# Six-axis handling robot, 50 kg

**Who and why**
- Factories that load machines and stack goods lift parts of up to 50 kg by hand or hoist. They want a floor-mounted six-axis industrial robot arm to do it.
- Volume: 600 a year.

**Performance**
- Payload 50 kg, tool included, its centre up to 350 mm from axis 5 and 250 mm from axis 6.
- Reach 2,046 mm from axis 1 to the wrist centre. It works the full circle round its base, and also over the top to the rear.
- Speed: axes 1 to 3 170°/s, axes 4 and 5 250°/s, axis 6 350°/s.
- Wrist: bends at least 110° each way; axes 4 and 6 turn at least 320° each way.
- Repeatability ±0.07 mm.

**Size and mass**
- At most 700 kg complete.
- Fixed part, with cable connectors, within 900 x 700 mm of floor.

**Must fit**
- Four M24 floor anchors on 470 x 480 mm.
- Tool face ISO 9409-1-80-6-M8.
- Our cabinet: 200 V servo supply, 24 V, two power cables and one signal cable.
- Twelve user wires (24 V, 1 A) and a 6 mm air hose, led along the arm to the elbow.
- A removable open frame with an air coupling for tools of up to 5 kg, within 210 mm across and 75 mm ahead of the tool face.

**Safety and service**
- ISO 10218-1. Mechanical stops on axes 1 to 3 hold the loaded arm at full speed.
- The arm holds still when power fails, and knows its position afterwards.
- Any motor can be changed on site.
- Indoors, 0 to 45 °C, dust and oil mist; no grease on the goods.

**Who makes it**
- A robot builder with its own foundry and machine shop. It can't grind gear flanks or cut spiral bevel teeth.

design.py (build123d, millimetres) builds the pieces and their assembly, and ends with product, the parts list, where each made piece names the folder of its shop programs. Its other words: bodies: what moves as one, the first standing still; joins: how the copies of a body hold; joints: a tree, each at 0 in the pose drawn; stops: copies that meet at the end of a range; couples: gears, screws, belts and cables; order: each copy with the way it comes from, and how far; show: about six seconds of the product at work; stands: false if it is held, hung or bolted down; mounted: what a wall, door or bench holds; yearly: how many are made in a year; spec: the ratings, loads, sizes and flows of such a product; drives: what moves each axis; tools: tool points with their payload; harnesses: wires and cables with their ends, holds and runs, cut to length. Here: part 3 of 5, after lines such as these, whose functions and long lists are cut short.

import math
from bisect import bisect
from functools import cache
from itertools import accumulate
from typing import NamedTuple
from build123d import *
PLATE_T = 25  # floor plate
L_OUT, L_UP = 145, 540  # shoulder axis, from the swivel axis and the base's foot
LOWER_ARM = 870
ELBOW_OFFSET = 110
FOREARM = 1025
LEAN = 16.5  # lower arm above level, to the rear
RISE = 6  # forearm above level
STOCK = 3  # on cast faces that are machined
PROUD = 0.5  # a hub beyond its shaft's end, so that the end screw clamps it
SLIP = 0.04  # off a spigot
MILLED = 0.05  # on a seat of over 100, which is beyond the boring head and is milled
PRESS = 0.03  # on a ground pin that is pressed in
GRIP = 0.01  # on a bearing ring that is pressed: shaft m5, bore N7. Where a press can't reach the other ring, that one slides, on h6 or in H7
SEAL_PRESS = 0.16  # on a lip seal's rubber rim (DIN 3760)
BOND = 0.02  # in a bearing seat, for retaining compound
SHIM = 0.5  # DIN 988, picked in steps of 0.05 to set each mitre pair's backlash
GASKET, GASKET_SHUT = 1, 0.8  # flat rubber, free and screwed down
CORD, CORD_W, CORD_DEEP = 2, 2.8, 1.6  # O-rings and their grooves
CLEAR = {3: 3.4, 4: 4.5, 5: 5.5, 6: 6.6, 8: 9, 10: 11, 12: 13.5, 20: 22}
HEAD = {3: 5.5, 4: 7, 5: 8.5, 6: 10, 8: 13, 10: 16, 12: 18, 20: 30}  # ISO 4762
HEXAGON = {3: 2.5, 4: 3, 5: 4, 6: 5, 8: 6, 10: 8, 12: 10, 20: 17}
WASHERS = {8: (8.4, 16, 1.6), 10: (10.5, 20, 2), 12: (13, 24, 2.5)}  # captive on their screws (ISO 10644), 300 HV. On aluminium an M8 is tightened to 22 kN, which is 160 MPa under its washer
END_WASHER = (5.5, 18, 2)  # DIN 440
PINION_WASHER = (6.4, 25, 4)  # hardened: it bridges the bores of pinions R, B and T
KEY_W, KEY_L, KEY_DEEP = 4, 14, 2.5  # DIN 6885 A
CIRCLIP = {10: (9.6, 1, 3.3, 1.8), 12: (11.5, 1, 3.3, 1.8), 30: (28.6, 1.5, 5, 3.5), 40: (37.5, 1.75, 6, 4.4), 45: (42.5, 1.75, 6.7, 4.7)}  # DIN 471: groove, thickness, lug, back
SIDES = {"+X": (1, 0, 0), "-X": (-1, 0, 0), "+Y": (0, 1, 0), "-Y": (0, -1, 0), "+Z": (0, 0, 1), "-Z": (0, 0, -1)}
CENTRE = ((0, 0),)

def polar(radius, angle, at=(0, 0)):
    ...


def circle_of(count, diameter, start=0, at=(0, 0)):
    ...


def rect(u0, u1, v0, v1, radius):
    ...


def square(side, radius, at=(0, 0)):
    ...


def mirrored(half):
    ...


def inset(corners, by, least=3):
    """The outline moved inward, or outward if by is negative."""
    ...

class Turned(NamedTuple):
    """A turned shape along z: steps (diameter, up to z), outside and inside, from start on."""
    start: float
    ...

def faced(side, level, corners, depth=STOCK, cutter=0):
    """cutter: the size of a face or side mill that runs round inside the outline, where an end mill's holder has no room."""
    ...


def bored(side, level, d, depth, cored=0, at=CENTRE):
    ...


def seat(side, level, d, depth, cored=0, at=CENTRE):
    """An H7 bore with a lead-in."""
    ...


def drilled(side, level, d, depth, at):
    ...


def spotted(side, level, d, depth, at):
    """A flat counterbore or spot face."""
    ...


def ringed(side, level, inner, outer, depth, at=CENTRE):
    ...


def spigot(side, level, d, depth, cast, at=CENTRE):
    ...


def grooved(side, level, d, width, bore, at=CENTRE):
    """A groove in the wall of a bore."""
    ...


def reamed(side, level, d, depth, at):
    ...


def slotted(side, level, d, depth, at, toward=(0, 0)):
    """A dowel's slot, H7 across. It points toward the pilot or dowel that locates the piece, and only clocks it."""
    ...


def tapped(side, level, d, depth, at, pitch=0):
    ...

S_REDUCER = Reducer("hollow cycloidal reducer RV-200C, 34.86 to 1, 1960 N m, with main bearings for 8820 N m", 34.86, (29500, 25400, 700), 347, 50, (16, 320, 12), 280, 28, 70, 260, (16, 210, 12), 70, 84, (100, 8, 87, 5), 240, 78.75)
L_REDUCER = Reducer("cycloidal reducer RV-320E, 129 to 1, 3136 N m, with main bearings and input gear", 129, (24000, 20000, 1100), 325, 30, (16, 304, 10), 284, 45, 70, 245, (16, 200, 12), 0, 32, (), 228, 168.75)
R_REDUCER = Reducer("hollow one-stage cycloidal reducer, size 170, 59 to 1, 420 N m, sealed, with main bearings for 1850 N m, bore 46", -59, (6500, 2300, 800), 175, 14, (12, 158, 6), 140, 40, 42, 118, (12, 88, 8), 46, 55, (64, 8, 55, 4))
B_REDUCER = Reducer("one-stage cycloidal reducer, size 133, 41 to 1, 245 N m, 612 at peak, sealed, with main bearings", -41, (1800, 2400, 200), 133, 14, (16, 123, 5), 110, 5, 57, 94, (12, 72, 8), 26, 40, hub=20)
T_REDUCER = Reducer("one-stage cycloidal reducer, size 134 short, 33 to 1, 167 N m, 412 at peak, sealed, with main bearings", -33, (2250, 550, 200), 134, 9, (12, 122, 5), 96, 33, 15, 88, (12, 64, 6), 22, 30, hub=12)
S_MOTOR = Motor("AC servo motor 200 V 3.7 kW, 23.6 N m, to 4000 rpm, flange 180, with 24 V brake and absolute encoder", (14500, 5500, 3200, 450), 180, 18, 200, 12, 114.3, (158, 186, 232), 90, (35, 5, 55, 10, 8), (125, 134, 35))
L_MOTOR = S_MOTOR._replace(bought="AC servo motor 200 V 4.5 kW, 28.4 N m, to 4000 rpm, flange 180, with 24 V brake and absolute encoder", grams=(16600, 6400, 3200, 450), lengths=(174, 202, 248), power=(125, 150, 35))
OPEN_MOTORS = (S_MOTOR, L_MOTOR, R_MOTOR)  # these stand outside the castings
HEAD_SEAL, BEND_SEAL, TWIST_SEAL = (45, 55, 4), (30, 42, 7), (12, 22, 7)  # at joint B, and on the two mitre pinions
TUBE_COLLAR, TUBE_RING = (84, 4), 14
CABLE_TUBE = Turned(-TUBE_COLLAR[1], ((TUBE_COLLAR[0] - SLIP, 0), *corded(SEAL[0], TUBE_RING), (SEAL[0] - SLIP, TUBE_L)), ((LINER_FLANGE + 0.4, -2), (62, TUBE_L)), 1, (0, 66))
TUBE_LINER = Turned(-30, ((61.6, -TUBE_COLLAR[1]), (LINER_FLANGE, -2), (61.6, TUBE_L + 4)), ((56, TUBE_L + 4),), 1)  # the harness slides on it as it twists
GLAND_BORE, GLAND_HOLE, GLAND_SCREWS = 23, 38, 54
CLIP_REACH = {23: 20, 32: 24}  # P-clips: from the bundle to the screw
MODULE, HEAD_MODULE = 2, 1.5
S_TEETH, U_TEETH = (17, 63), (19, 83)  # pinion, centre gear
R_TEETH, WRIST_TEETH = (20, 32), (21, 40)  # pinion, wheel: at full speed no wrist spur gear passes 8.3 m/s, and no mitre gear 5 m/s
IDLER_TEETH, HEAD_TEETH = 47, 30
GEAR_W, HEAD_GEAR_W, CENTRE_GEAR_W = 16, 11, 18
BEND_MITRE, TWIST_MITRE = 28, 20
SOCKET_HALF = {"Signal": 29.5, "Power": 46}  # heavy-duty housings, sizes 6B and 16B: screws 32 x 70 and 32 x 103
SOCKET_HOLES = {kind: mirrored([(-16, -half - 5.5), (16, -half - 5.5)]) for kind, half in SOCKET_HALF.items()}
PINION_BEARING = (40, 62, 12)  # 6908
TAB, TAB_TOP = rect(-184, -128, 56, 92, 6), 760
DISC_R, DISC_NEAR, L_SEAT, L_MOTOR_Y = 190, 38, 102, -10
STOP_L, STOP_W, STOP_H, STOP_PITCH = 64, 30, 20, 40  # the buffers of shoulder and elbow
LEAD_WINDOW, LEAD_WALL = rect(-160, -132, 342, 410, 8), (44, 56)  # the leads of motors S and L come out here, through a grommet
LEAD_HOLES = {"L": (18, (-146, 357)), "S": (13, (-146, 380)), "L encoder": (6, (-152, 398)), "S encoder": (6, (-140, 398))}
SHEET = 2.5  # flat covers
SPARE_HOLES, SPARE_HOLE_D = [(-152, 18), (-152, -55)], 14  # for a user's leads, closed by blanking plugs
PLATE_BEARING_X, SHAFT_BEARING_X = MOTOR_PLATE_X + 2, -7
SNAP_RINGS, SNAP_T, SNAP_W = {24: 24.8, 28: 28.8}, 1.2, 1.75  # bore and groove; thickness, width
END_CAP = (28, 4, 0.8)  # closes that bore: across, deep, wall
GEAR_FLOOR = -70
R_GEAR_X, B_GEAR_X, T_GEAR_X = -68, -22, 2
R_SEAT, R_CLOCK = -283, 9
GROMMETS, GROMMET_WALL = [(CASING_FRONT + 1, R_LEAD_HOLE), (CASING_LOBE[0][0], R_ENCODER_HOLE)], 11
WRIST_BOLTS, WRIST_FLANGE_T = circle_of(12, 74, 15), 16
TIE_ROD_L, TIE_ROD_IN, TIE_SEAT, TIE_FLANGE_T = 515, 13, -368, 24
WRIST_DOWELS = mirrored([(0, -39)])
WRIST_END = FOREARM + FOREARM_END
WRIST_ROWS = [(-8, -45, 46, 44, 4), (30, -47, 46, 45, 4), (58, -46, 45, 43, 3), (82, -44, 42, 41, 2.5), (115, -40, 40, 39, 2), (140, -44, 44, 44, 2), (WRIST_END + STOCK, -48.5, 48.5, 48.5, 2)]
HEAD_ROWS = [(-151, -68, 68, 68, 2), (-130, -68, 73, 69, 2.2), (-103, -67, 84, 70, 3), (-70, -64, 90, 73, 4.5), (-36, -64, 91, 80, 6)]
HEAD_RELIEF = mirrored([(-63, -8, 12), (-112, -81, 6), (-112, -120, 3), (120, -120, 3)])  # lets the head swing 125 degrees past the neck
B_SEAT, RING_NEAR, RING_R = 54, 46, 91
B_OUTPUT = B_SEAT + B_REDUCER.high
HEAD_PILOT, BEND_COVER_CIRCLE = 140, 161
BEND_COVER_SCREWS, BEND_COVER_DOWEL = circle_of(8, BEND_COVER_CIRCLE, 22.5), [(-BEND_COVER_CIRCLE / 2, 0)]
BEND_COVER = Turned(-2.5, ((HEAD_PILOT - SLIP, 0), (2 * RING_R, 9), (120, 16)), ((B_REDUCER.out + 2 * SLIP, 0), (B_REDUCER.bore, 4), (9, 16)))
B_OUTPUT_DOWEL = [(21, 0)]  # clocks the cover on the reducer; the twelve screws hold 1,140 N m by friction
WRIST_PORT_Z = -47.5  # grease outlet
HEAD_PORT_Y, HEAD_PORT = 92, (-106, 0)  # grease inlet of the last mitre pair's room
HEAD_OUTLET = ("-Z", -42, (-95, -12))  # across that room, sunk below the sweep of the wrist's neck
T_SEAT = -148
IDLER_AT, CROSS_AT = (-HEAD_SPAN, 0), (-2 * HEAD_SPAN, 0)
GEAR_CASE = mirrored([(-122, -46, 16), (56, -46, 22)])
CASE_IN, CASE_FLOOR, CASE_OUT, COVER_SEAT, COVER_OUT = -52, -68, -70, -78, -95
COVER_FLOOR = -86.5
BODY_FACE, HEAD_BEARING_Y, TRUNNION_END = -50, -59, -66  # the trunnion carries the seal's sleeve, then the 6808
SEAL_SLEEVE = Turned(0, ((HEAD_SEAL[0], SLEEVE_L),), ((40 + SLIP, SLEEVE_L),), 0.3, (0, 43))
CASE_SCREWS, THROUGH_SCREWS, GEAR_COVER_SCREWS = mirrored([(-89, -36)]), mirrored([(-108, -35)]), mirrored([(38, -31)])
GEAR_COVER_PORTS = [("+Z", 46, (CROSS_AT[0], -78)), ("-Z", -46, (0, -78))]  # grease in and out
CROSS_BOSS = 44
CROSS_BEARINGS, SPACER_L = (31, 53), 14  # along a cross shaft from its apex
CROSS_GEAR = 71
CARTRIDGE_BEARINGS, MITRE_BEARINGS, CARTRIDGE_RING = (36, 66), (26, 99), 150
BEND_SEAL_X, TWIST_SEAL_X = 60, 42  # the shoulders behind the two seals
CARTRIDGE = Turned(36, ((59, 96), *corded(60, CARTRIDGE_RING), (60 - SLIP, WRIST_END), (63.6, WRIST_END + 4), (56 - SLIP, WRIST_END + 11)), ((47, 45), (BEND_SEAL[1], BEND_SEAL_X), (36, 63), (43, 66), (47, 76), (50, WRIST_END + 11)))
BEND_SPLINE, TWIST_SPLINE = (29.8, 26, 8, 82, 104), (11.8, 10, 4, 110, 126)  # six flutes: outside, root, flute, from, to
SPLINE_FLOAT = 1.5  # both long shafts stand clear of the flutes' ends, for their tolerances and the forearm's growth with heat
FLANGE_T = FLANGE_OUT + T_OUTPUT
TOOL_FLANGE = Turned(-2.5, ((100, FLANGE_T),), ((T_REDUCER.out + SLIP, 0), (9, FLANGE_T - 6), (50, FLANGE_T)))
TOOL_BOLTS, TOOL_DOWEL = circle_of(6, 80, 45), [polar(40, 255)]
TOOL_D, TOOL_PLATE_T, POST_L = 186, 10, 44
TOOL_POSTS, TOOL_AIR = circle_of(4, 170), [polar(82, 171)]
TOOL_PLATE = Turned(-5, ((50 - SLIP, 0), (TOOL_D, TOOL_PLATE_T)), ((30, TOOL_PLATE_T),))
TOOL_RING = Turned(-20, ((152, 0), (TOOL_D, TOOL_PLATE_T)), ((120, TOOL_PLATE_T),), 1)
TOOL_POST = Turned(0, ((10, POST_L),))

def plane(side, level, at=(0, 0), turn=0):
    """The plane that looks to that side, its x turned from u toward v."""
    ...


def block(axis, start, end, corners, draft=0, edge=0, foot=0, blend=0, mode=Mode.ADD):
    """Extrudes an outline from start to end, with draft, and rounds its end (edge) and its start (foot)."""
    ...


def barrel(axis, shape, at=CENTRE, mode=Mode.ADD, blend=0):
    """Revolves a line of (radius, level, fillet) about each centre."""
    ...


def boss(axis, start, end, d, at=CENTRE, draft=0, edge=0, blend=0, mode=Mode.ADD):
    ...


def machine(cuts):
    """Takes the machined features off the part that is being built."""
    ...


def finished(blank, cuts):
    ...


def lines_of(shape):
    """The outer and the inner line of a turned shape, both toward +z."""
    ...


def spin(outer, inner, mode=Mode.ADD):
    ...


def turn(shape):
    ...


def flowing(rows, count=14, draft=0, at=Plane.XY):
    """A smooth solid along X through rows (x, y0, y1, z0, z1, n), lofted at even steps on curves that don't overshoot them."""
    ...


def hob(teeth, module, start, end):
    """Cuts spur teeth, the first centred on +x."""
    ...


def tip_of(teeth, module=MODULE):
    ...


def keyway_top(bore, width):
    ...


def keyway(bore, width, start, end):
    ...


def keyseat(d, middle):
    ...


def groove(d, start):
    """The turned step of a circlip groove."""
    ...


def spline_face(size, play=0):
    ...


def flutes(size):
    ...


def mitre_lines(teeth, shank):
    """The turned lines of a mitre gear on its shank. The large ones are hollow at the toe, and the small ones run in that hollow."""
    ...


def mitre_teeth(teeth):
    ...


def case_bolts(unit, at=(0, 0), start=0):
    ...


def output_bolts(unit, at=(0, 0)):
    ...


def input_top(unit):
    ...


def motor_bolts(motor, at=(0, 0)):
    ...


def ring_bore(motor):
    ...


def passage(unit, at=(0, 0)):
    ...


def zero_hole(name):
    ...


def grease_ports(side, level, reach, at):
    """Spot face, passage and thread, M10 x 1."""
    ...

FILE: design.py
@cache
def wrist_body_casting():
    with BuildPart() as body:
        add(flowing([(x, y0, y1, -half, half, n) for x, y0, y1, half, n in WRIST_ROWS]))
        barrel("Y", [(23, TRUNNION_END - STOCK, 0), (24, BODY_FACE - 2, 0), (47, BODY_FACE - 2, 10), (47, 42, 5), (76, 42, 2), (76, B_SEAT + STOCK, 0)], blend=4)
        block("Y", -38, BODY_FACE - 2, rect(30, 64, -14, 14, 5), draft=3)
        barrel("Y", [(33, -31.5, 2), (34, 70, 0)], mode=Mode.SUBTRACT)
        barrel("X", [(31, 0, 0), (31, 96, 0), (27, 100, 0), (27, WRIST_END + 10, 0)], mode=Mode.SUBTRACT)
    return body.part


WRIST_BODY_CUTS = [
    bored("+Y", B_SEAT + STOCK, 156, STOCK, 66),
    seat("+Y", B_SEAT, B_REDUCER.body + MILLED, B_REDUCER.depth + 0.5, 66),
    spotted("+Y", -31, 24, 39, CENTRE),
    seat("+Y", -31.5, 28 + BOND, CROSS_BEARINGS[1] + 8 - 31.5, 24),
    tapped("+Y", B_SEAT, 5, 14, case_bolts(B_REDUCER)),
    bored("-Y", TRUNNION_END - STOCK, 50, STOCK, 24),
    ringed("-Y", BODY_FACE - 2, 49, 134, 2),
    spigot("-Y", TRUNNION_END, 40, BODY_FACE - TRUNNION_END, 50),
    faced("+X", WRIST_END, square(230, 40)),
    seat("+X", WRIST_END, 60, 70, 54),
    tapped("+X", WRIST_END, 6, TIE_ROD_IN + 2, WRIST_BOLTS),
    reamed("+X", WRIST_END, 5, 8, WRIST_DOWELS),
]
WRIST_BODY_HOLES = [tapped("-Z", WRIST_PORT_Z, 10, 17, CENTRE, 1), zero_hole("wrist body")]


def make_wrist_body():
    return finished(wrist_body_casting(), WRIST_BODY_CUTS + WRIST_BODY_HOLES)


@cache
def wrist_head_casting():
    with BuildPart() as head:
        add(flowing([(x, y0, y1, -half, half, n) for x, y0, y1, half, n in HEAD_ROWS], 10))
        block("Y", -90, RING_NEAR, HEAD_RELIEF, mode=Mode.SUBTRACT)
        barrel("Y", [(RING_R, RING_NEAR, 3), (RING_R, B_OUTPUT + STOCK, 0)], blend=6)
        boss("Z", 55, 78, 20, [(-128, 20)], draft=8, edge=3, blend=6)
        boss("Y", 70, HEAD_PORT_Y, 17, [HEAD_PORT], draft=5)
        barrel("Y", [(80, 27, 3), (80, B_OUTPUT - 25, 4), (HEAD_PILOT / 2 - STOCK, B_OUTPUT - 25, 0), (HEAD_PILOT / 2 - STOCK, B_OUTPUT + 10, 0)], mode=Mode.SUBTRACT)
        block("Y", CASE_IN - STOCK, -90, rect(-126, 0, -90, 90, 3), mode=Mode.SUBTRACT)
        boss("Z", -90, HEAD_OUTLET[1], 20, HEAD_OUTLET[2:], draft=3, edge=2, mode=Mode.SUBTRACT)
        boss("Y", -70, 18, 38, [CROSS_AT], edge=10, mode=Mode.SUBTRACT)
        barrel("X", [(45, -160, 0), (45, -117, 0), (26, -117, 0), (25, -96, 6)], mode=Mode.SUBTRACT)
    return head.part


WRIST_HEAD_CUTS = [
    bored("+Y", B_OUTPUT + STOCK, 186, STOCK, HEAD_PILOT - 2 * STOCK),
    seat("+Y", B_OUTPUT, HEAD_PILOT + MILLED, 26, HEAD_PILOT - 2 * STOCK),
    tapped("+Y", B_OUTPUT, 8, 18, BEND_COVER_SCREWS),
    reamed("+Y", B_OUTPUT, 8, 8, BEND_COVER_DOWEL),
    faced("-Y", CASE_IN, rect(-125, -40, -80, 80, 10)),
    seat("-Y", CASE_IN, CROSS_BOSS, 44, 38, [CROSS_AT]),
    tapped("-Y", CASE_IN, 6, 16, CASE_SCREWS + THROUGH_SCREWS),
    faced("-X", T_SEAT, square(270, 40)),
    seat("-X", T_SEAT, T_REDUCER.body, T_REDUCER.depth + 1, 50),
    tapped("-X", T_SEAT, 5, 13, case_bolts(T_REDUCER)),
]
WRIST_HEAD_HOLES = [*grease_ports("+Y", HEAD_PORT_Y, 70, [HEAD_PORT])[1:], *grease_ports(*HEAD_OUTLET[:2], 28, HEAD_OUTLET[2:])[1:], zero_hole("head ring"), zero_hole("head nose")]


def make_wrist_head():
    return finished(wrist_head_casting(), WRIST_HEAD_CUTS + WRIST_HEAD_HOLES)


GEAR_POCKET = rect(CROSS_AT[0] - 26, 26, -26, 26, 26)
GEAR_CASE_CUTS = [
    faced("-Y", CASE_OUT, rect(-190, 130, -110, 110, 40)),
    faced("-Y", CASE_FLOOR, GEAR_POCKET, CASE_FLOOR - CASE_OUT),
    bored("-Y", CASE_FLOOR, 48, 4),
    bored("-Y", CASE_FLOOR, 24, 8, 0, [CROSS_AT]),
    spotted("-Y", CASE_OUT, 11, 6.5, CASE_SCREWS),
    drilled("-Y", CASE_OUT, CLEAR[6], 19, CASE_SCREWS + THROUGH_SCREWS),
    tapped("-Y", CASE_OUT, 6, 14, GEAR_COVER_SCREWS),
    bored("+Y", STOCK - CROSS_BEARINGS[0], CROSS_BOSS + 10, STOCK, 0, [CROSS_AT]),
    ringed("+Y", CASE_IN + STOCK, CROSS_BOSS + 8, 120, STOCK, [CROSS_AT]),
    faced("+Y", CASE_IN, rect(-60, 66, -58, 58, 10)),
    spigot("+Y", -CROSS_BEARINGS[0], CROSS_BOSS - SLIP, -CASE_IN - CROSS_BEARINGS[0], CROSS_BOSS + 10, [CROSS_AT]),
    seat("+Y", CASE_IN, *HEAD_SEAL[1:]),
    seat("+Y", CASE_IN - HEAD_SEAL[2], 52 - GRIP, CASE_IN - HEAD_SEAL[2] - HEAD_BEARING_Y + 7),
    seat("+Y", -CROSS_BEARINGS[0], 28 + BOND, CROSS_BEARINGS[1] + 8 - CROSS_BEARINGS[0], 0, [CROSS_AT]),
    reamed("+Y", CASE_IN, 10, CASE_IN - CASE_FLOOR + 1, [IDLER_AT]),
]


@cache
def gear_case_casting():
    with BuildPart() as case:
        block("Y", CASE_OUT - STOCK, CASE_IN + STOCK, GEAR_CASE, draft=1.5)
        boss("Y", CASE_IN, STOCK - CROSS_BEARINGS[0], CROSS_BOSS + 5, [CROSS_AT], draft=2)
    return case.part


def make_gear_case():
    return finished(gear_case_casting(), GEAR_CASE_CUTS)


@cache
def gear_cover_casting():
    with BuildPart() as cover:
        block("Y", CASE_OUT + STOCK, COVER_OUT, GEAR_CASE, draft=3)
        block("Z", -60, 60, [(10, COVER_OUT, 0), (70, COVER_OUT + 17, 0), (70, COVER_OUT - 5, 0)], mode=Mode.SUBTRACT)
        fillet([e for e in cover.edges() if e.bounding_box().max.Y < COVER_SEAT and abs(e.center().X - 10) > 0.1], 4)
        block("Y", CASE_OUT + STOCK, COVER_FLOOR + 2, inset(GEAR_POCKET, 1.5), draft=3, edge=3, mode=Mode.SUBTRACT)
    return cover.part


GEAR_COVER_CUTS = [
    faced("+Y", CASE_OUT, rect(-190, 130, -110, 110, 40)),
    faced("+Y", COVER_FLOOR, GEAR_POCKET, CASE_OUT - COVER_FLOOR),
    bored("-Y", COVER_OUT, 11, COVER_SEAT - COVER_OUT, 0, THROUGH_SCREWS + GEAR_COVER_SCREWS),
    drilled("-Y", COVER_SEAT, CLEAR[6], 9, THROUGH_SCREWS + GEAR_COVER_SCREWS),
]
GEAR_COVER_HOLES = [cut for side, level, at in GEAR_COVER_PORTS for cut in grease_ports(side, level, 22, [at])[1:]]


def make_gear_cover():
    return finished(gear_cover_casting(), GEAR_COVER_CUTS + GEAR_COVER_HOLES)


BEND_COVER_CUTS = [
    spotted("+Z", 16, WASHERS[8][1] + 1, 7, output_bolts(B_REDUCER)),
    drilled("+Z", 9, CLEAR[8], 10, output_bolts(B_REDUCER)),
    drilled("+Z", 9, CLEAR[8], 10, BEND_COVER_SCREWS),
    reamed("+Z", 9, 8, 10, BEND_COVER_DOWEL),
    reamed("+Z", 16, 8, 17, B_OUTPUT_DOWEL),
    tapped("+Z", 16, 10, 14, CENTRE, 1),
]
TOOL_FLANGE_CUTS = [
    spotted("+Z", FLANGE_T, 10.5, 6.5, output_bolts(T_REDUCER)),
    drilled("+Z", FLANGE_T - 6.5, CLEAR[6], 6.5, output_bolts(T_REDUCER)),
    tapped("+Z", FLANGE_T, 8, FLANGE_T + 3, TOOL_BOLTS),
    reamed("+Z", FLANGE_T, 8, 8, TOOL_DOWEL),
]
TOOL_FLANGE_HOLES = [tapped("+Z", FLANGE_T - 6, 10, 8, CENTRE, 1), zero_hole("tool flange")]
TOOL_PLATE_CUTS = [
    drilled("-Z", 0, CLEAR[8], TOOL_PLATE_T + 1, TOOL_BOLTS),
    drilled("-Z", 0, CLEAR[5], TOOL_PLATE_T + 1, TOOL_POSTS),
    slotted("-Z", 0, 8, TOOL_PLATE_T + 0.5, *TOOL_DOWEL),
    tapped("-Z", 0, 10, TOOL_PLATE_T + 2, TOOL_AIR, 1),
]
TOOL_RING_CUTS = [
    spotted("+Z", TOOL_PLATE_T, 9.5, 5, TOOL_POSTS),
    drilled("+Z", TOOL_PLATE_T - 5, CLEAR[5], 6, TOOL_POSTS),
    tapped("+Z", TOOL_PLATE_T, 6, 12, circle_of(4, 136, 45)),  # for the user's tool
]
TOOL_POST_CUTS = [tapped("+Z", POST_L, 5, 13, CENTRE), tapped("-Z", 0, 5, 13, CENTRE)]


def turned_piece(shape, cuts=()):
    with BuildPart() as part:
        turn(shape)
        machine(cuts)
    return part.part


def make_bend_cover():
    return turned_piece(BEND_COVER, BEND_COVER_CUTS)


def make_tool_flange():
    return turned_piece(TOOL_FLANGE, TOOL_FLANGE_CUTS + TOOL_FLANGE_HOLES)


def make_tool_plate():
    return turned_piece(TOOL_PLATE, TOOL_PLATE_CUTS)


def make_tool_ring():
    return turned_piece(TOOL_RING, TOOL_RING_CUTS)


def make_tool_post():
    return turned_piece(TOOL_POST, TOOL_POST_CUTS)


# ---------------------------------------------------------------- gears and shafts

S_PINION_BEARING = 161  # it takes the tooth load; the slim neck gives way to the motor's own bearings
S_PINION_CLIP = S_PINION_BEARING + PINION_BEARING[2]
S_PINION_NECK, HOB_RUN_OUT = S_PINION_CLIP + 5, 17  # the hob runs out between the circlip's land and the teeth
S_PINION = Turned(0, ((52, 62), (24, S_PINION_BEARING - 6), (46, S_PINION_BEARING), (40 + GRIP, S_PINION_CLIP), groove(40, S_PINION_CLIP), (40 + GRIP, S_PINION_NECK), (28, S_PINION_NECK + HOB_RUN_OUT), (tip_of(S_TEETH[0]), 215)), ((35, 52), (9, 206), (14, 215)))
U_PINION = Turned(0, ((32, 39), (tip_of(U_TEETH[0]), 59)), ((19, 34), (CLEAR[6], 52), (11, 59)))
S_CENTRE_GEAR, U_CENTRE_GEAR = (Turned(-2, ((tip_of(teeth), CENTRE_GEAR_W - 2),), ((S_REDUCER.end[0] + SLIP, 0), (74, CENTRE_GEAR_W - 2))) for _, teeth in (S_TEETH, U_TEETH))
CENTRE_GEAR_SCREWS, CENTRE_GEAR_GRIP = circle_of(6, S_REDUCER.end[2]), 9
CENTRE_GEAR_CUTS = [spotted("+Z", CENTRE_GEAR_W - 2, 9.5, 7, CENTRE_GEAR_SCREWS), drilled("+Z", CENTRE_GEAR_GRIP, CLEAR[5], 10, CENTRE_GEAR_SCREWS)]
HEAD_TIP = tip_of(HEAD_TEETH, HEAD_MODULE)
R_PINION = Turned(0, ((32, 12), (tip_of(R_TEETH[0]), 12 + GEAR_W)), ((19, 22 + PROUD), (26, 12 + GEAR_W)))
WRIST_PINION = Turned(0, ((tip_of(WRIST_TEETH[0]), GEAR_W), (32, 40 + PROUD)), ((19, 40 + PROUD),))
R_GEAR = Turned(-2, ((53, 0), (tip_of(R_TEETH[1]), GEAR_W)), ((45, GEAR_W),))
B_GEAR = Turned(0, ((tip_of(WRIST_TEETH[1]), GEAR_W),), ((30, GEAR_W),))
T_GEAR = Turned(SHAFT_BEARING_X + 5 - T_GEAR_X, ((18, 0), (tip_of(WRIST_TEETH[1]), GEAR_W), (18, PLATE_BEARING_X - T_GEAR_X)), ((15, PLATE_BEARING_X - T_GEAR_X),), 0.3)  # clamped between two inner rings
R_IDLER = Turned(-1, ((38, 0), (tip_of(IDLER_TEETH), GEAR_W)), ((26, 1), (30 - GRIP, GEAR_W)), 0.3)  # the lip lies behind the bearing, so the gear is captive
HEAD_GEAR = Turned(-10, ((20, 0), (HEAD_TIP, HEAD_GEAR_W),), ((12, HEAD_GEAR_W),), 0.3)
HEAD_IDLER = Turned(-2, ((38, 0), (HEAD_TIP, HEAD_GEAR_W)), ((26, 0), (30 - GRIP, HEAD_GEAR_W)), 0.3)
IDLER_PIN = Turned(-11, ((10 + PRESS, 0), (14, 3), (10 + GRIP, 12), groove(10, 12), (10 + GRIP, 15)))
SPACER = Turned(0, ((16, SPACER_L),), ((12.2, SPACER_L),), 0.3)

BEND_D, TWIST_D = 34.9, 19.9  # ground from 35 tube and 20 bar. They run to 1,710 and 1,930 rpm, and would whirl at 5,600 and 2,800

# The three concentric shafts have the casing's x as their z
R_INPUT = R_SEAT + R_REDUCER.depth + R_REDUCER.end[1]
ROLL_TUBE = Turned(R_INPUT - 2, ((70, R_INPUT + 6), (47, GEAR_FLOOR - 7), (45 + GRIP, R_GEAR_X + GEAR_W), groove(45, R_GEAR_X + GEAR_W), (45 + GRIP, -46)), ((R_REDUCER.end[0] + SLIP, R_INPUT), (37, -46)))
ROLL_TUBE_SCREWS = circle_of(6, R_REDUCER.end[2])
ROLL_TUBE_CUTS = [drilled("-Z", R_INPUT, CLEAR[4], 7, ROLL_TUBE_SCREWS), keyseat(45, R_GEAR_X + GEAR_W / 2)]
BEND_START, TWIST_START = BEND_SPLINE[3] + SPLINE_FLOAT - FOREARM, TWIST_SPLINE[3] + SPLINE_FLOAT - FOREARM
BEND_END, TWIST_END = T_GEAR_X - 1, PLATE_BEARING_X + 7 - PROUD
BEND_SHAFT = Turned(BEND_START, ((BEND_D, B_GEAR_X), (30, B_GEAR_X + GEAR_W), groove(30, B_GEAR_X + GEAR_W), (30, BEND_END)), ((BEND_SPLINE[1], BEND_START + 30), (22, SHAFT_BEARING_X), (24, BEND_END)), cones=(32, 0))
BEND_SHAFT_GROOVE = grooved("+Z", SHAFT_BEARING_X + 5 + SNAP_T + 0.1, SNAP_RINGS[24], SNAP_T + 0.1, 24)
BEND_SHAFT_CUTS = [keyseat(30, B_GEAR_X + GEAR_W / 2)]
TWIST_SHAFT = Turned(TWIST_START, ((TWIST_D, SHAFT_BEARING_X), (15 + GRIP, TWIST_END)), ((TWIST_SPLINE[1], TWIST_START + 22), (0, TWIST_END)))
TWIST_SHAFT_CUTS = [keyseat(15, T_GEAR_X + GEAR_W / 2)]
TWIST_SHAFT_HOLES = [tapped("+Z", TWIST_END, 5, 12, CENTRE)]
SPLINE_PLAY = 0.02

# Mitre gears are in one with their shanks; z from the apex
BEND_PINION = Turned(33, ((35, CARTRIDGE_BEARINGS[0]), (30 + GRIP, 75), groove(30, 75), (BEND_SPLINE[0], BEND_SPLINE[4])), ((24, MITRE_BEARINGS[0] + 6), (TWIST_SEAL[1], TWIST_SEAL_X), (19, MITRE_BEARINGS[1]), (21, BEND_SPLINE[4])))
# The two keyed shanks are js6, a push fit in their reducers, and an end screw draws each onto its shim. That of B is hollow, for the grease
B_HUB_END, T_HUB_END = B_SEAT + input_top(B_REDUCER), CROSS_AT[0] - T_SEAT + input_top(T_REDUCER)
BEND_WHEEL_END, TWIST_INPUT_END = B_HUB_END - SHIM - PROUD, T_HUB_END - SHIM - PROUD
HOLLOW_SCREW, HOLLOW_FLANGE = (12, 16, 5), (24, 3)  # thread, length, bore; the flange bears on the reducer's hub
BEND_WHEEL = Turned(33, ((26, B_SEAT - B_REDUCER.depth - SHIM), (B_REDUCER.hub, BEND_WHEEL_END)), ((8, BEND_WHEEL_END),))
BEND_WHEEL_KEY, TWIST_INPUT_KEY, CROSS_KEY = 58, 36, CROSS_GEAR + 3
BEND_WHEEL_CUTS = [keyseat(20, BEND_WHEEL_KEY)]
BEND_WHEEL_HOLES = [tapped("+Z", BEND_WHEEL_END, HOLLOW_SCREW[0], HOLLOW_SCREW[1] + 2, CENTRE)]
TWIST_CLIP = MITRE_BEARINGS[1] + 5 + SHIM
TWIST_PINION = Turned(24, ((16, MITRE_BEARINGS[0] - SHIM), (12 + GRIP, TWIST_SEAL_X + 1), (11.5, MITRE_BEARINGS[1] - 1), (12 + GRIP, TWIST_CLIP), groove(12, TWIST_CLIP), (12 + GRIP, 108), (TWIST_SPLINE[0], TWIST_SPLINE[4])), lead=0.3)
CROSS_SHAFT = Turned(24, ((16, CROSS_BEARINGS[0]), (12 + GRIP, CROSS_GEAR + HEAD_GEAR_W), groove(12, CROSS_GEAR + HEAD_GEAR_W), (12 + GRIP, CROSS_GEAR + HEAD_GEAR_W + 3)))
CROSS_SHAFT_CUTS = [keyseat(12, CROSS_KEY)]
TWIST_INPUT = Turned(24, ((16, CROSS_AT[0] - T_SEAT - T_REDUCER.depth - SHIM), (T_REDUCER.hub, TWIST_INPUT_END)))
TWIST_INPUT_CUTS = [keyseat(12, TWIST_INPUT_KEY)]
TWIST_INPUT_HOLES = [tapped("+Z", TWIST_INPUT_END, 5, 12, CENTRE)]


def spur_gear(shape, teeth, module=MODULE, keyed=(), cuts=()):
    """keyed: the bore, the key's width, and how far the keyway goes if it is blind."""
    with BuildPart() as gear:
        turn(shape)
        hob(teeth, module, *toothed(shape, teeth, module))
        if keyed:
            keyway(*keyed[:2], shape.start, keyed[2] if keyed[2:] else shape.outer[-1][1])
        machine(cuts)
    return gear.part


def toothed(shape, teeth, module):
    """From where to where a gear's teeth run."""
    k = [d for d, _ in shape.outer].index(tip_of(teeth, module))
    return shape.outer[k - 1][1] if k else shape.start, shape.outer[k][1]


SPUR_GEARS = {
    "S pinion": dict(shape=S_PINION, teeth=S_TEETH[0], keyed=(35, 10, 48)),
    "U pinion": dict(shape=U_PINION, teeth=U_TEETH[0], keyed=(19, 6, 30)),
    "S centre gear": dict(shape=S_CENTRE_GEAR, teeth=S_TEETH[1], cuts=CENTRE_GEAR_CUTS),
    "U centre gear": dict(shape=U_CENTRE_GEAR, teeth=U_TEETH[1], cuts=CENTRE_GEAR_CUTS),
    "R pinion": dict(shape=R_PINION, teeth=R_TEETH[0], keyed=(19, 6)),
    "Wrist pinion": dict(shape=WRIST_PINION, teeth=WRIST_TEETH[0], keyed=(19, 6)),
    "R gear": dict(shape=R_GEAR, teeth=R_TEETH[1], keyed=(45, KEY_W)),
    "B gear": dict(shape=B_GEAR, teeth=WRIST_TEETH[1], keyed=(30, KEY_W)),
    "T gear": dict(shape=T_GEAR, teeth=WRIST_TEETH[1], keyed=(15, KEY_W)),
    "R idler": dict(shape=R_IDLER, teeth=IDLER_TEETH),
    "Head gear": dict(shape=HEAD_GEAR, teeth=HEAD_TEETH, module=HEAD_MODULE, keyed=(12, KEY_W)),
    "Head idler": dict(shape=HEAD_IDLER, teeth=HEAD_TEETH, module=HEAD_MODULE),
}


def make_s_pinion():
    return spur_gear(**SPUR_GEARS["S pinion"])


def make_u_pinion():
    return spur_gear(**SPUR_GEARS["U pinion"])


def make_s_centre_gear():
    return spur_gear(**SPUR_GEARS["S centre gear"])


def make_u_centre_gear():
    return spur_gear(**SPUR_GEARS["U centre gear"])


def make_r_pinion():
    return spur_gear(**SPUR_GEARS["R pinion"])


def make_wrist_pinion():
    return spur_gear(**SPUR_GEARS["Wrist pinion"])


def make_r_gear():
    return spur_gear(**SPUR_GEARS["R gear"])


def make_b_gear():
    return spur_gear(**SPUR_GEARS["B gear"])


def make_t_gear():
    return spur_gear(**SPUR_GEARS["T gear"])


def make_r_idler():
    return spur_gear(**SPUR_GEARS["R idler"])


def make_head_gear():
    return spur_gear(**SPUR_GEARS["Head gear"])


def make_head_idler():
    return spur_gear(**SPUR_GEARS["Head idler"])


def mitre_gear(teeth, shank, cuts=(), spline=()):
    with BuildPart() as gear:
        spin(*mitre_lines(teeth, shank))
        mitre_teeth(teeth)
        machine(cuts)
        if spline:
            flutes(spline)
    return gear.part


def make_bend_pinion():
    return mitre_gear(BEND_MITRE, BEND_PINION, spline=BEND_SPLINE)


def make_bend_wheel():
    return mitre_gear(BEND_MITRE, BEND_WHEEL, BEND_WHEEL_CUTS + BEND_WHEEL_HOLES)


def make_twist_pinion():
    return mitre_gear(TWIST_MITRE, TWIST_PINION, spline=TWIST_SPLINE)


def make_cross_shaft():
    return mitre_gear(TWIST_MITRE, CROSS_SHAFT, CROSS_SHAFT_CUTS)


def make_twist_input_gear():
    return mitre_gear(TWIST_MITRE, TWIST_INPUT, TWIST_INPUT_CUTS + TWIST_INPUT_HOLES)


def socket_depth(spline):
    return spline[4] - spline[3] + 1


def splined_shaft(shape, cuts, spline):
    with BuildPart() as shaft:
        turn(shape)
        extrude(Pos(0, 0, shape.start) * spline_face(spline, SPLINE_PLAY), socket_depth(spline), mode=Mode.SUBTRACT)
        machine(cuts)
    return shaft.part


def make_bend_shaft():
    return splined_shaft(BEND_SHAFT, [*BEND_SHAFT_CUTS, BEND_SHAFT_GROOVE], BEND_SPLINE)


def make_twist_shaft():
    return splined_shaft(TWIST_SHAFT, TWIST_SHAFT_CUTS + TWIST_SHAFT_HOLES, TWIST_SPLINE)


def make_roll_tube():
    return turned_piece(ROLL_TUBE, ROLL_TUBE_CUTS)


def make_bearing_cartridge():
    return turned_piece(CARTRIDGE)


def make_cable_tube():
    return turned_piece(CABLE_TUBE)


def make_tube_liner():
    return turned_piece(TUBE_LINER)


def make_idler_pin():
    return turned_piece(IDLER_PIN)


def make_seal_sleeve():
    return turned_piece(SEAL_SLEEVE)


def make_spacer():
    return turned_piece(SPACER)


# ---------------------------------------------------------------- bought units

L_INPUT_HUB, L_INPUT_SEAT = L_MOTOR_Y + L_MOTOR.shaft[1] - L_SEAT, 11  # a draw bolt holds the input gear on the motor shaft's shoulder
BEARINGS = {6001: (12, 28, 8), 6200: (10, 30, 9), 6801: (12, 21, 5), 6802: (15, 24, 5), 6808: (40, 52, 7), 6809: (45, 58, 7), 6901: (12, 24, 6), 6902: (15, 28, 7), 6906: (30, 47, 9)}
WIDE_PLAY = {6200: " C4"}  # radial clearance class of the idlers' bearings, whose rings are both pressed
SHIMS = {12: 18, 20: 28}
PLUG_ELBOW, PLUG_OUTLET, PLUG_THREAD = 55, 92, 13
LOCK_WASHER, LUG_T = (5.3, 10, 0.6), 1  # under each earth screw
PAD_PLATE = 4  # the steel under each buffer
SEALING_WASHER = (6.2, 10, 1)  # under the hood's screws
HOUSING_H, HOOD_H, INSERT_H = 28, 66, 18  # heavy-duty connectors
USER_THREAD = 15


def thread_depth(unit):
    return 2 * unit.out_bolts[2]


def spigot_play(unit):
    return 0.08 if unit.ratio > 0 else 0.02


def ring_level(unit):
    return -min(unit.depth / 2 - 0.5, 8)


def reducer_case(unit):
    top = unit.high - (5 if unit.ratio > 0 else 3)
    rim = [(unit.flange, top)] if unit is S_REDUCER else [(unit.flange, unit.thick), (unit.body, top)]
    with BuildPart() as case:
        turn(Turned(-unit.depth, ((unit.body - spigot_play(unit), 0), *rim), ((unit.shaft + 0.9, 2), (unit.out + 0.9, top)), 0.8))
        if unit is S_REDUCER:
            machine([spotted("+Z", top, 20, top - unit.thick, case_bolts(unit))])
        spin(*lines_of(Turned(ring_level(unit) - CORD_W / 2, ((unit.body, ring_level(unit) + CORD_W / 2),), ((unit.body - 2 * CORD_DEEP, ring_level(unit) + CORD_W / 2),), 0)), Mode.SUBTRACT)
        with Locations(*case_bolts(unit)):
            Hole(CLEAR[unit.bolts[2]] / 2)
    return case.part


def reducer_output(unit):
    pocket = ((unit.shaft + 0.9, unit.high),) if unit is R_REDUCER else ((unit.shaft + 0.9, input_top(unit) + (3 if unit is L_REDUCER else 0.3)), (unit.bore, unit.high))
    with BuildPart() as output:
        turn(Turned(2.3, ((unit.out - spigot_play(unit), unit.high),), pocket))
        with Locations(*((u, v, unit.high) for u, v in output_bolts(unit))):
            Hole(unit.out_bolts[2] / 2, thread_depth(unit))
        if unit is B_REDUCER:
            machine([reamed("+Z", unit.high, 8, 8, B_OUTPUT_DOWEL)])
        if unit.passage:
            boss("Z", 0, unit.high, 12, mirrored([passage(unit)]), mode=Mode.SUBTRACT)
    return output.part


def reducer_input(unit):
    top = input_top(unit)
    with BuildPart() as shaft:
        if unit.end:
            d, long, circle, screw = unit.end
            turn(Turned(-unit.depth - long, ((d, -unit.depth - 0.4), (unit.shaft, top)), ((unit.bore + 4 * (unit.ratio > 0), top),)))
            boss("Z", -unit.depth - long, 9 - unit.depth - long, screw, circle_of(6, circle), mode=Mode.SUBTRACT)
        elif unit is L_REDUCER:
            turn(Turned(L_INPUT_HUB, ((52, -unit.depth - 1), (unit.shaft, top)), ((35, L_INPUT_HUB + 52), (CLEAR[8], L_INPUT_SEAT), (14, top))))
            keyway(35, 10, L_INPUT_HUB, L_INPUT_HUB + 50)
        else:
            turn(Turned(-unit.depth, ((unit.shaft, top),), ((unit.hub, top),)))
            keyway(unit.hub, KEY_W, -unit.depth, top)
    return shaft.part


def motor_section(motor):
    """The housing, its corners cut back to clear the flange screws."""
    flat = motor.side / 2 - 2
    corner = (motor.circle / 2 - HEAD[motor.screw] / 2 - 3) * math.sqrt(2) - flat
    return [(*polar(math.hypot(flat, corner), 90 * k + way * math.degrees(math.atan2(corner, flat))), motor.side / 4) for k in range(4) for way in (-1, 1)]


def motor_stator(motor):
    out, back, socket = motor.power
    with BuildPart() as stator:
        block("Z", 0, -motor.thick, square(motor.side, motor.side / 12), edge=1)
        block("Z", -motor.thick, -motor.lengths[0], motor_section(motor), edge=1)
        if motor in OPEN_MOTORS:  # ribs over the tie bolts
            boss("Z", -motor.thick, 1 - motor.lengths[0], 10, [(u, v) for u, v, _ in inset(motor_section(motor), 5)])
        turn(Turned(0, ((motor.pilot - 0.03, 3),)))
        block("X", 0, out - (20 if motor in (S_MOTOR, L_MOTOR) else 0), square(max(socket + 11, 26), 4, (0, -back)), edge=1.5)
        if motor in (S_MOTOR, L_MOTOR):
            boss("X", 0, out, socket, [(0, -back)])
            boss("X", 0, out - 17.5, 6, circle_of(4, 49, 45, (0, -back)))  # screw heads
        with Locations(*motor_bolts(motor)):
            Hole(CLEAR[motor.screw] / 2, motor.thick)
        barrel("Z", [(motor.shaft[0] / 2 + 3.3, 4, 0), (motor.shaft[0] / 2 + 3.3, -22, 0), (motor.side / 4 + 0.6, -22, 0), (motor.side / 4 + 0.6, -motor.lengths[0], 0)], mode=Mode.SUBTRACT)
    return stator.part


def motor_rotor(motor):
    d, shoulder, end, key, thread = motor.shaft
    with BuildPart() as rotor:
        turn(Turned(-motor.lengths[1] - 18, ((16, 4 - motor.lengths[0]), (motor.side / 2, -23), (d + 6, shoulder), (d, end)), ((0, end - 3.5 * thread), (thread, end))))
        block("X", d / 2 - 2, keyway_top(d, key) - 0.3, rect(-key / 2, key / 2, shoulder + 1, end - 3, key / 2))
    return rotor.part


def motor_brake(motor):
    with BuildPart() as brake:
        block("Z", -motor.lengths[0], -motor.lengths[1], motor_section(motor), edge=5, foot=1)
        boss("Z", -motor.lengths[0], -motor.lengths[1], 16.8, mode=Mode.SUBTRACT)
        machine([spotted("-Z", -motor.lengths[1], 9, 3, circle_of(4, motor.circle * 0.5 + motor.cap * 0.4, 45))])
    return brake.part


def encoder_socket(motor):
    return motor.cap / 2 + 6, 18 - motor.lengths[2]


def motor_encoder(motor):
    with BuildPart() as encoder:
        block("Z", -motor.lengths[1], -motor.lengths[1] - 10, square(motor.cap + 4, 16), edge=1.5)
        block("Z", -motor.lengths[1], -motor.lengths[2], square(motor.cap, 14), edge=4)
        out, back = encoder_socket(motor)
        block("X", 0, out, square(24, 3, (0, back)), edge=1)
        if motor in OPEN_MOTORS:  # the heads of the socket's and the cap's screws
            boss("X", 0, out - 3.5, 5, [(u, back + v) for u in (-17, 17) for v in (-9, 9)])
            boss("Z", -motor.lengths[1], -motor.lengths[2] - 2, 7, circle_of(4, motor.cap, 45))
        boss("Z", -motor.lengths[1], -motor.lengths[1] - 19, 17, mode=Mode.SUBTRACT)
    return encoder.part


def make_motor_plug():
    with BuildPart() as plug:
        barrel("Z", [(21, -PLUG_THREAD, 2), (21, 8, 2), (17, 8, 0), (17, 22, 0), (20, 22, 1), (20, 32, 1), (18, 32, 0), (18, PLUG_ELBOW + 18, 14)])
        barrel("X", [(15, 0, 0), (15, 44, 0), (17.5, 44, 1.5), (17.5, 68, 2), (12, 68, 0), (9, PLUG_OUTLET, 1)], [(0, PLUG_ELBOW)])
        boss("Z", -PLUG_THREAD, 0, S_MOTOR.power[2], mode=Mode.SUBTRACT)
    return plug.part


def panel_socket(kind):
    half = SOCKET_HALF[kind]
    with BuildPart() as socket:
        block("Z", 0, 4, rect(-21.5, 21.5, -half - 11, half + 11, 5))
        block("Z", 0, HOUSING_H, rect(-21, 21, -half, half, 5))
        block("Z", 0, -INSERT_H, rect(-17, 17, 6 - half, half - 6, 3))
        for way in (-1, 1):  # locking levers
            block("X", -24, 24, [(way * (half - back), z, 2.5) for back, z in ((26, 8), (8, 8), (2, HOUSING_H), (18, HOUSING_H))])
        with Locations(*SOCKET_HOLES[kind]):
            Hole(CLEAR[4] / 2, 4)
    return socket.part


def hooded_plug(kind):
    half = SOCKET_HALF[kind]
    top = max(half - 22, 20)
    with BuildPart() as plug:
        block("X", -21, 21, [(-half, 0, 2), (half, 0, 2), (half, 26, 8), (top, 48, 6), (-top, 48, 6), (-half, 26, 8)], edge=1.5, foot=1.5)
        boss("X", -24, 24, 7, [(14 - half, 7), (half - 14, 7)])
        with BuildSketch(Plane.XY.offset(48)):
            RegularPolygon(18, 6)
        extrude(amount=8)
        boss("Z", 56, HOOD_H, 30, edge=5)
    return plug.part


def make_user_socket():
    with BuildPart() as socket:
        barrel("Z", [(10, -USER_THREAD, 0), (10, 0, 0), (14, 0, 0), (14, 4, 1), (11, 4, 0), (11, 10, 0), (13, 10, 1), (13, 24, 2)])
    return socket.part


def air_fitting(thread, inward, outward):
    with BuildPart() as fitting:
        with BuildSketch():
            RegularPolygon(thread / 2 + 2, 6)
        extrude(amount=9)
        turn(Turned(-inward, ((thread, 1), (thread + 1, outward - 8), (thread - 2, outward - 4), (thread, outward)), ((6, outward),)))
    return fitting.part


def make_air_bulkhead():
    return air_fitting(14, 18, 32)


def make_tool_air_fitting():
    return air_fitting(10, 8, 30)


def make_harness_gland():
    with BuildPart() as gland:
        turn(Turned(-4, ((37.5, 0), (68, 5), (36, 12), (42, 28)), ((GLAND_BORE, 28),), 1.5))
        with Locations(*circle_of(2, GLAND_SCREWS)):
            Hole(CLEAR[5] / 2)
    return gland.part


def grommet(bore):
    return turned_piece(Turned(-GROMMET_WALL - 2, ((24.5, -GROMMET_WALL), (22, 0), (26, 2)), ((bore, 2),), 0.8))


def make_blanking_plug():
    wall = SHEET + GASKET_SHUT
    return turned_piece(Turned(-wall - 1.5, ((SPARE_HOLE_D + 1.5, -wall), (SPARE_HOLE_D, 0), (SPARE_HOLE_D + 5, 2)), lead=0.6))


def make_lead_grommet():
    with BuildPart() as plug:
        block("X", *LEAD_WALL, LEAD_WINDOW, edge=1.5)
        block("X", LEAD_WALL[0], LEAD_WALL[0] - 3, inset(LEAD_WINDOW, -3), edge=1)
        for d, at in LEAD_HOLES.values():
            boss("X", LEAD_WALL[0] - 3, LEAD_WALL[1], d, [at], mode=Mode.SUBTRACT)
    return plug.part


def clip_height(d):
    return d / 2 + 2.8


def p_clip(d):
    with BuildPart() as clip:
        boss("Y", -8.7, 8.7, d + 5.5, [(0, clip_height(d))])
        block("Z", 0, 2.2, [(-1, -7.5, 0), (CLIP_REACH[d] + 7.5, -7.5, 6), (CLIP_REACH[d] + 7.5, 7.5, 6), (-1, 7.5, 0)])
        boss("Y", -9, 9, d, [(0, clip_height(d))], mode=Mode.SUBTRACT)
        with Locations((CLIP_REACH[d], 0)):
            Hole(3.2)
    return clip.part


def shaft_seal(shaft, outside, w):
    r, out = shaft / 2, (outside + SEAL_PRESS) / 2
    lip = [(0.2, 0), (0.2, 0.28), (0, 0.72), (0.23, 0.95), (0.36, 0.9), (0.36, 0.28)]  # as shares of the width
    with BuildPart() as seal:
        spin([(out - 0.7, 0), (out, 1), (out, w - 1), (out - 0.7, w)], [*((r + u * w, v * w) for u, v in lip), (out - 0.2 * w, 0.28 * w), (out - 0.2 * w, w)])
    return seal.part


def o_ring(bore):
    """As it sits, a little stretched."""
    with BuildPart() as ring:
        Torus((bore + 2 * CORD - CORD_DEEP) / 2, CORD / 2)
    return ring.part


def make_stop_pad():
    with BuildPart() as pad:
        block("Z", 0, STOP_H, rect(-STOP_L / 2, STOP_L / 2, -STOP_W / 2, STOP_W / 2, 4), draft=3, edge=2)
        with Locations(*((u, v, STOP_H) for u, v in circle_of(2, STOP_PITCH))):
            CounterBoreHole(CLEAR[6] / 2, 5.5, STOP_H - PAD_PLATE)
    return pad.part


def make_tab_cap():
    with BuildPart() as cap:
        block("Z", TAB_TOP, TAB_TOP + 10, inset(TAB, 3), edge=2)
    return cap.part


def bearing_ring(number, outer):
    bore, outside, width = BEARINGS[number]
    split_d = bore + 0.32 * (outside - bore)
    shields = ((outside - 0.25 * (outside - bore), 0.4), (split_d + 0.1, width - 0.4), (outside - 0.25 * (outside - bore), width))
    return turned_piece(Turned(0, ((outside, width),), shields, 0.3) if outer else Turned(0, ((split_d, width),), ((bore, width),), 0.3))


def make_pinion_bearing():
    bore, outside, width = PINION_BEARING
    return turned_piece(Turned(0, ((outside, width),), ((bore, width),), 0.3))


def circlip(d):
    root, thick, lug, back = CIRCLIP[d]
    with BuildPart() as ring:
        with BuildSketch():
            with Locations((0, 0.2 * back)):
                Circle(root / 2 + 0.8 * back)
            Rectangle(2.8 * lug, root / 2 + lug, align=(Align.CENTER, Align.MAX))
            Circle(root / 2 + lug, mode=Mode.INTERSECT)
            Circle(root / 2, mode=Mode.SUBTRACT)
            Rectangle(0.85 * lug, root, align=(Align.CENTER, Align.MAX), mode=Mode.SUBTRACT)
        extrude(amount=thick)
    return ring.part


def make_key():
    with BuildPart() as key:
        with BuildSketch():
            SlotOverall(KEY_L, KEY_W)
        extrude(amount=KEY_W)
    return key.part


def cap_screw(d, length):
    with BuildPart() as screw:
        turn(Turned(-length, ((d, 0), (HEAD[d], d)), lead=min(0.6, d / 12)))
        with BuildSketch(Plane.XY.offset(d)):
            RegularPolygon(HEXAGON[d] / 2, 6, major_radius=False)
        extrude(amount=-0.55 * d, mode=Mode.SUBTRACT)
    return screw.part


def sems_screw(d, length):
    _, outside, thick = WASHERS[d]
    with BuildPart() as screw:
        add(cap_screw(d, length))
        boss("Z", -thick, 0, outside, CENTRE)
    return screw.part


def make_hollow_screw():
    d, length, bore = HOLLOW_SCREW
    with BuildPart() as screw:
        add(cap_screw(d, length))
        boss("Z", 0, HOLLOW_FLANGE[1], HOLLOW_FLANGE[0], CENTRE)
        Hole(bore / 2)
    return screw.part


def button_screw():
    with BuildPart() as screw:
        barrel("Z", [(1.9, -12, 0), (2.5, -11.4, 0), (2.5, 0, 0), (4.75, 0, 0), (4.75, 0.4, 0), (2.6, 2.75, 2)])
        with BuildSketch(Plane.XY.offset(2.75)):
            RegularPolygon(1.5, 6, major_radius=False)
        extrude(amount=-1.6, mode=Mode.SUBTRACT)
    return screw.part


def washer(bore, outside, thick):
    return turned_piece(Turned(0, ((outside, thick),), ((bore, thick),), 0.2))


def shim_ring(bore):
    return turned_piece(Turned(0, ((SHIMS[bore], SHIM),), ((bore + 0.1, SHIM),), 0))


def snap_ring(d):
    with BuildPart() as ring:
        with BuildSketch():
            Circle(SNAP_RINGS[d] / 2)
            Circle(SNAP_RINGS[d] / 2 - SNAP_W, mode=Mode.SUBTRACT)
            Rectangle(4, d, align=(Align.CENTER, Align.MAX), mode=Mode.SUBTRACT)
        extrude(amount=SNAP_T)
    return ring.part


def make_end_cap():
    d, deep, wall = END_CAP
    return turned_piece(Turned(-deep, ((d, 0),), ((d - 3 * wall, -wall), (0, 0)), 0.3))


def make_flange_nut():
    with BuildPart() as nut:
        with BuildSketch():
            RegularPolygon(5, 6, major_radius=False)
        extrude(amount=6)
        barrel("Z", [(7.1, 0, 0), (7.1, 1.1, 0), (4.8, 2, 0)])
        Hole(3)
    return nut.part


def dowel(d, length):
    return turned_piece(Turned(0, ((d, length),), lead=d / 10))


def make_eye_bolt():
    with BuildPart() as bolt:
        barrel("Z", [(6.8, -27, 0), (8, -25.8, 0), (8, 0, 0), (17.5, 0, 0), (17.5, 5.4, 0), (4, 12, 0)])
        with Locations(Location((0, 0, 30.5), (90, 0, 0))):
            Torus(24.5, 7)
    return bolt.part


def make_grease_nipple():
    with BuildPart() as nipple:
        with BuildSketch():
            RegularPolygon(5.5, 6, major_radius=False)
        extrude(amount=3)
        barrel("Z", [(4.4, -5.5, 0), (5, -4.9, 0), (5, 1, 0), (3, 3, 0), (2.45, 4.4, 0), (2.45, 5.8, 0), (3.25, 6.8, 0), (3.25, 7.9, 0), (1.6, 10.5, 0)])
    return nipple.part


def make_grease_plug():
    with BuildPart() as plug:
        turn(Turned(-8, ((10, 0),)))
        with BuildSketch():
            RegularPolygon(2.5, 6, major_radius=False)
        extrude(amount=-4, mode=Mode.SUBTRACT)
    return plug.part


# ---------------------------------------------------------------- where the links stand

BASE = Pos(0, 0, PLATE_T)
ARM = BASE * Pos(-L_OUT, 0, L_UP) * Rot(0, -LEAN, 0)
CASING = ARM * Pos(LOWER_ARM, 0, 0) * Rot(0, LEAN + RISE, 0)
ROLL = CASING * Pos(0, 0, ELBOW_OFFSET)
WRIST = ROLL * Pos(-FOREARM, 0, 0)

PLACES, BODIES, JOINS = {}, {"base": []}, []


def on(link, side, level, at=(0, 0), turned=0):
    return link * plane(side, level, at, turned).location


def spot(link, *p):
    return [round(v, 3) for v in (link * Pos(*p)).position]


def way(link, side, length=1):
    return [round(v * length, 5) for v in (link * Pos(*SIDES.get(side, side))).position - link.position]


def fit(piece, body, *places):
    """Sets copies of a piece on a body, and gives their names."""
    names = [f"{piece}-{len(PLACES.get(piece, ())) + k + 1}" for k in range(len(places))]
    PLACES.setdefault(piece, []).extend(places)
    BODIES.setdefault(body, []).extend(names)
    return names


def put(names, link=BASE, side="+Z", travel=400):
    return {"put": names, "from": way(link, side), "travel": travel}


def lead_in(names, link, *moves):
    return {"put": names, "path": [way(link, side, travel) for side, travel in moves]}


def group(name, *steps):
    return {"group": name, "steps": list(steps)}


def pressed(copies, into):
    JOINS.extend([copy, into, "press"] for copy in copies)
    return copies


def stuck(copies, into):
    """Glued; of a bearing, the outer ring, with retaining compound."""
    JOINS.append([copies[-1], into, "glue"])
    return copies


def screws(size, body, link, side, level, at, travel=300, *aside):
    """aside: the further moves, where the straight way ends at something."""
    names = fit(size if "screw" in size else f"Screw {size}", body, *(on(link, side, level, centre) for centre in at))
    return lead_in(names, link, (side, travel), *aside) if aside else put(names, link, side, travel)


def washered(d, length, body, link, side, level, at, travel=300, *aside):
    """Screws with hard captive washers, which spread the preload over aluminium."""
    return screws(f"Sems screw M{d}x{length}", body, link, side, level + WASHERS[d][2] * sum(SIDES[side]), at, travel, *aside)


def halves(holes, across):
    """The holes on the near and on the far side."""
    return [(side, [at for at in holes if at[across] * sum(SIDES[side]) > 0]) for side in ("-Y", "+Y")]


def case_ring(unit, body, place):
    return put(fit(f"O-ring {unit.body - 2 * CORD} mm", body, place * Pos(0, 0, ring_level(unit))), place, "-Z")


def flange_ring(kind, body, place):
    return put(fit(f"O-ring {ring_bore(kind)} mm", body, place * Pos(0, 0, CORD_DEEP / 2)), place, "-Z")


def output_ring(unit, body, place):
    """place: on the face that holds the groove."""
    return put(fit(f"O-ring {unit.ring} mm", body, place * Pos(0, 0, -CORD_DEEP / 2)), place)


def cable_tube(axis, body, place):
    return group(
        f"{axis} tube",
        {"put": fit("Cable tube", body, place)},
        put(fit("O-ring 66 mm", body, place * Pos(0, 0, TUBE_RING)), place),
        put(fit("Tube liner", body, place), place, "-Z"),
    )


def stop_pads(body, link, pads):
    places = [on(link, *pad) for pad in pads]
    return [step for place in places for step in (put(fit("Stop pad", body, place), place), screws("M6x16", body, place, "+Z", PAD_PLATE, circle_of(2, STOP_PITCH)))]


def bearing(number, place, inner, outer):
    """inner, outer: the body of each ring, and the copy that it is pressed to; None for a ring that is a sliding fit."""
    names = []
    for ring, (body, mate) in (("inner", inner), ("outer", outer)):
        names += fit(f"Bearing {number} {ring} ring", body, place)
        if mate:
            pressed(names[-1:], mate)
    return names


def reducer(axis, place, fixed, driven, input_body, input_place=None, output_place=None):
    return fit(f"{axis} reducer case", fixed, place) + fit(f"{axis} reducer output", driven, output_place or place) + fit(f"{axis} reducer input", input_body, input_place or place)


def motor(kind, place, body, rotor_place, rotor_body):
    return [name for part in ("stator", "brake", "encoder") for name in fit(f"{kind} motor {part}", body, place)] + fit(f"{kind} motor rotor", rotor_body, rotor_place)


def key(body, shaft, d, middle):
    return lead_in(fit("Key", body, on(shaft, "+X", d / 2 - KEY_DEEP, (0, middle), 90)), shaft, ("+X", 3.5), ("+Z", 300))


def clip_on(body, shaft, d, level):
    return put(fit(f"Circlip {d} mm", body, shaft * Pos(0, 0, level)), shaft)


def shim(body, shaft, d, level):
    return put(fit(f"Shim {d} mm", body, shaft * Pos(0, 0, level)), shaft)


def pinion_screw(body, rotor, kind):
    return [put(fit("Pinion washer", body, rotor * Pos(0, 0, kind.shaft[2] + PROUD)), rotor), screws("M6x16", body, rotor, "+Z", kind.shaft[2] + PROUD + PINION_WASHER[2], CENTRE)]


def end_screw(body, shaft, level):
    return [put(fit(name, body, shaft * Pos(0, 0, z)), shaft) for name, z in (("End washer", level), ("End screw", level + END_WASHER[2]))]


def lip_seal(name, body, place, housing):
    """place: on the seat's floor, looking toward the grease."""
    return put(pressed(fit(name, body, place), housing), place)


def harness_clip(d, body, place):
    return [put(fit(f"Harness clip {d} mm", body, place), place), screws("M6x12", body, place, "+Z", 2.2, [(CLIP_REACH[d], 0)])]


def harness_gland(body, place):
    return [put(fit("Harness gland", body, place), place), screws("M5x10", body, place, "+Z", 5, circle_of(2, GLAND_SCREWS))]
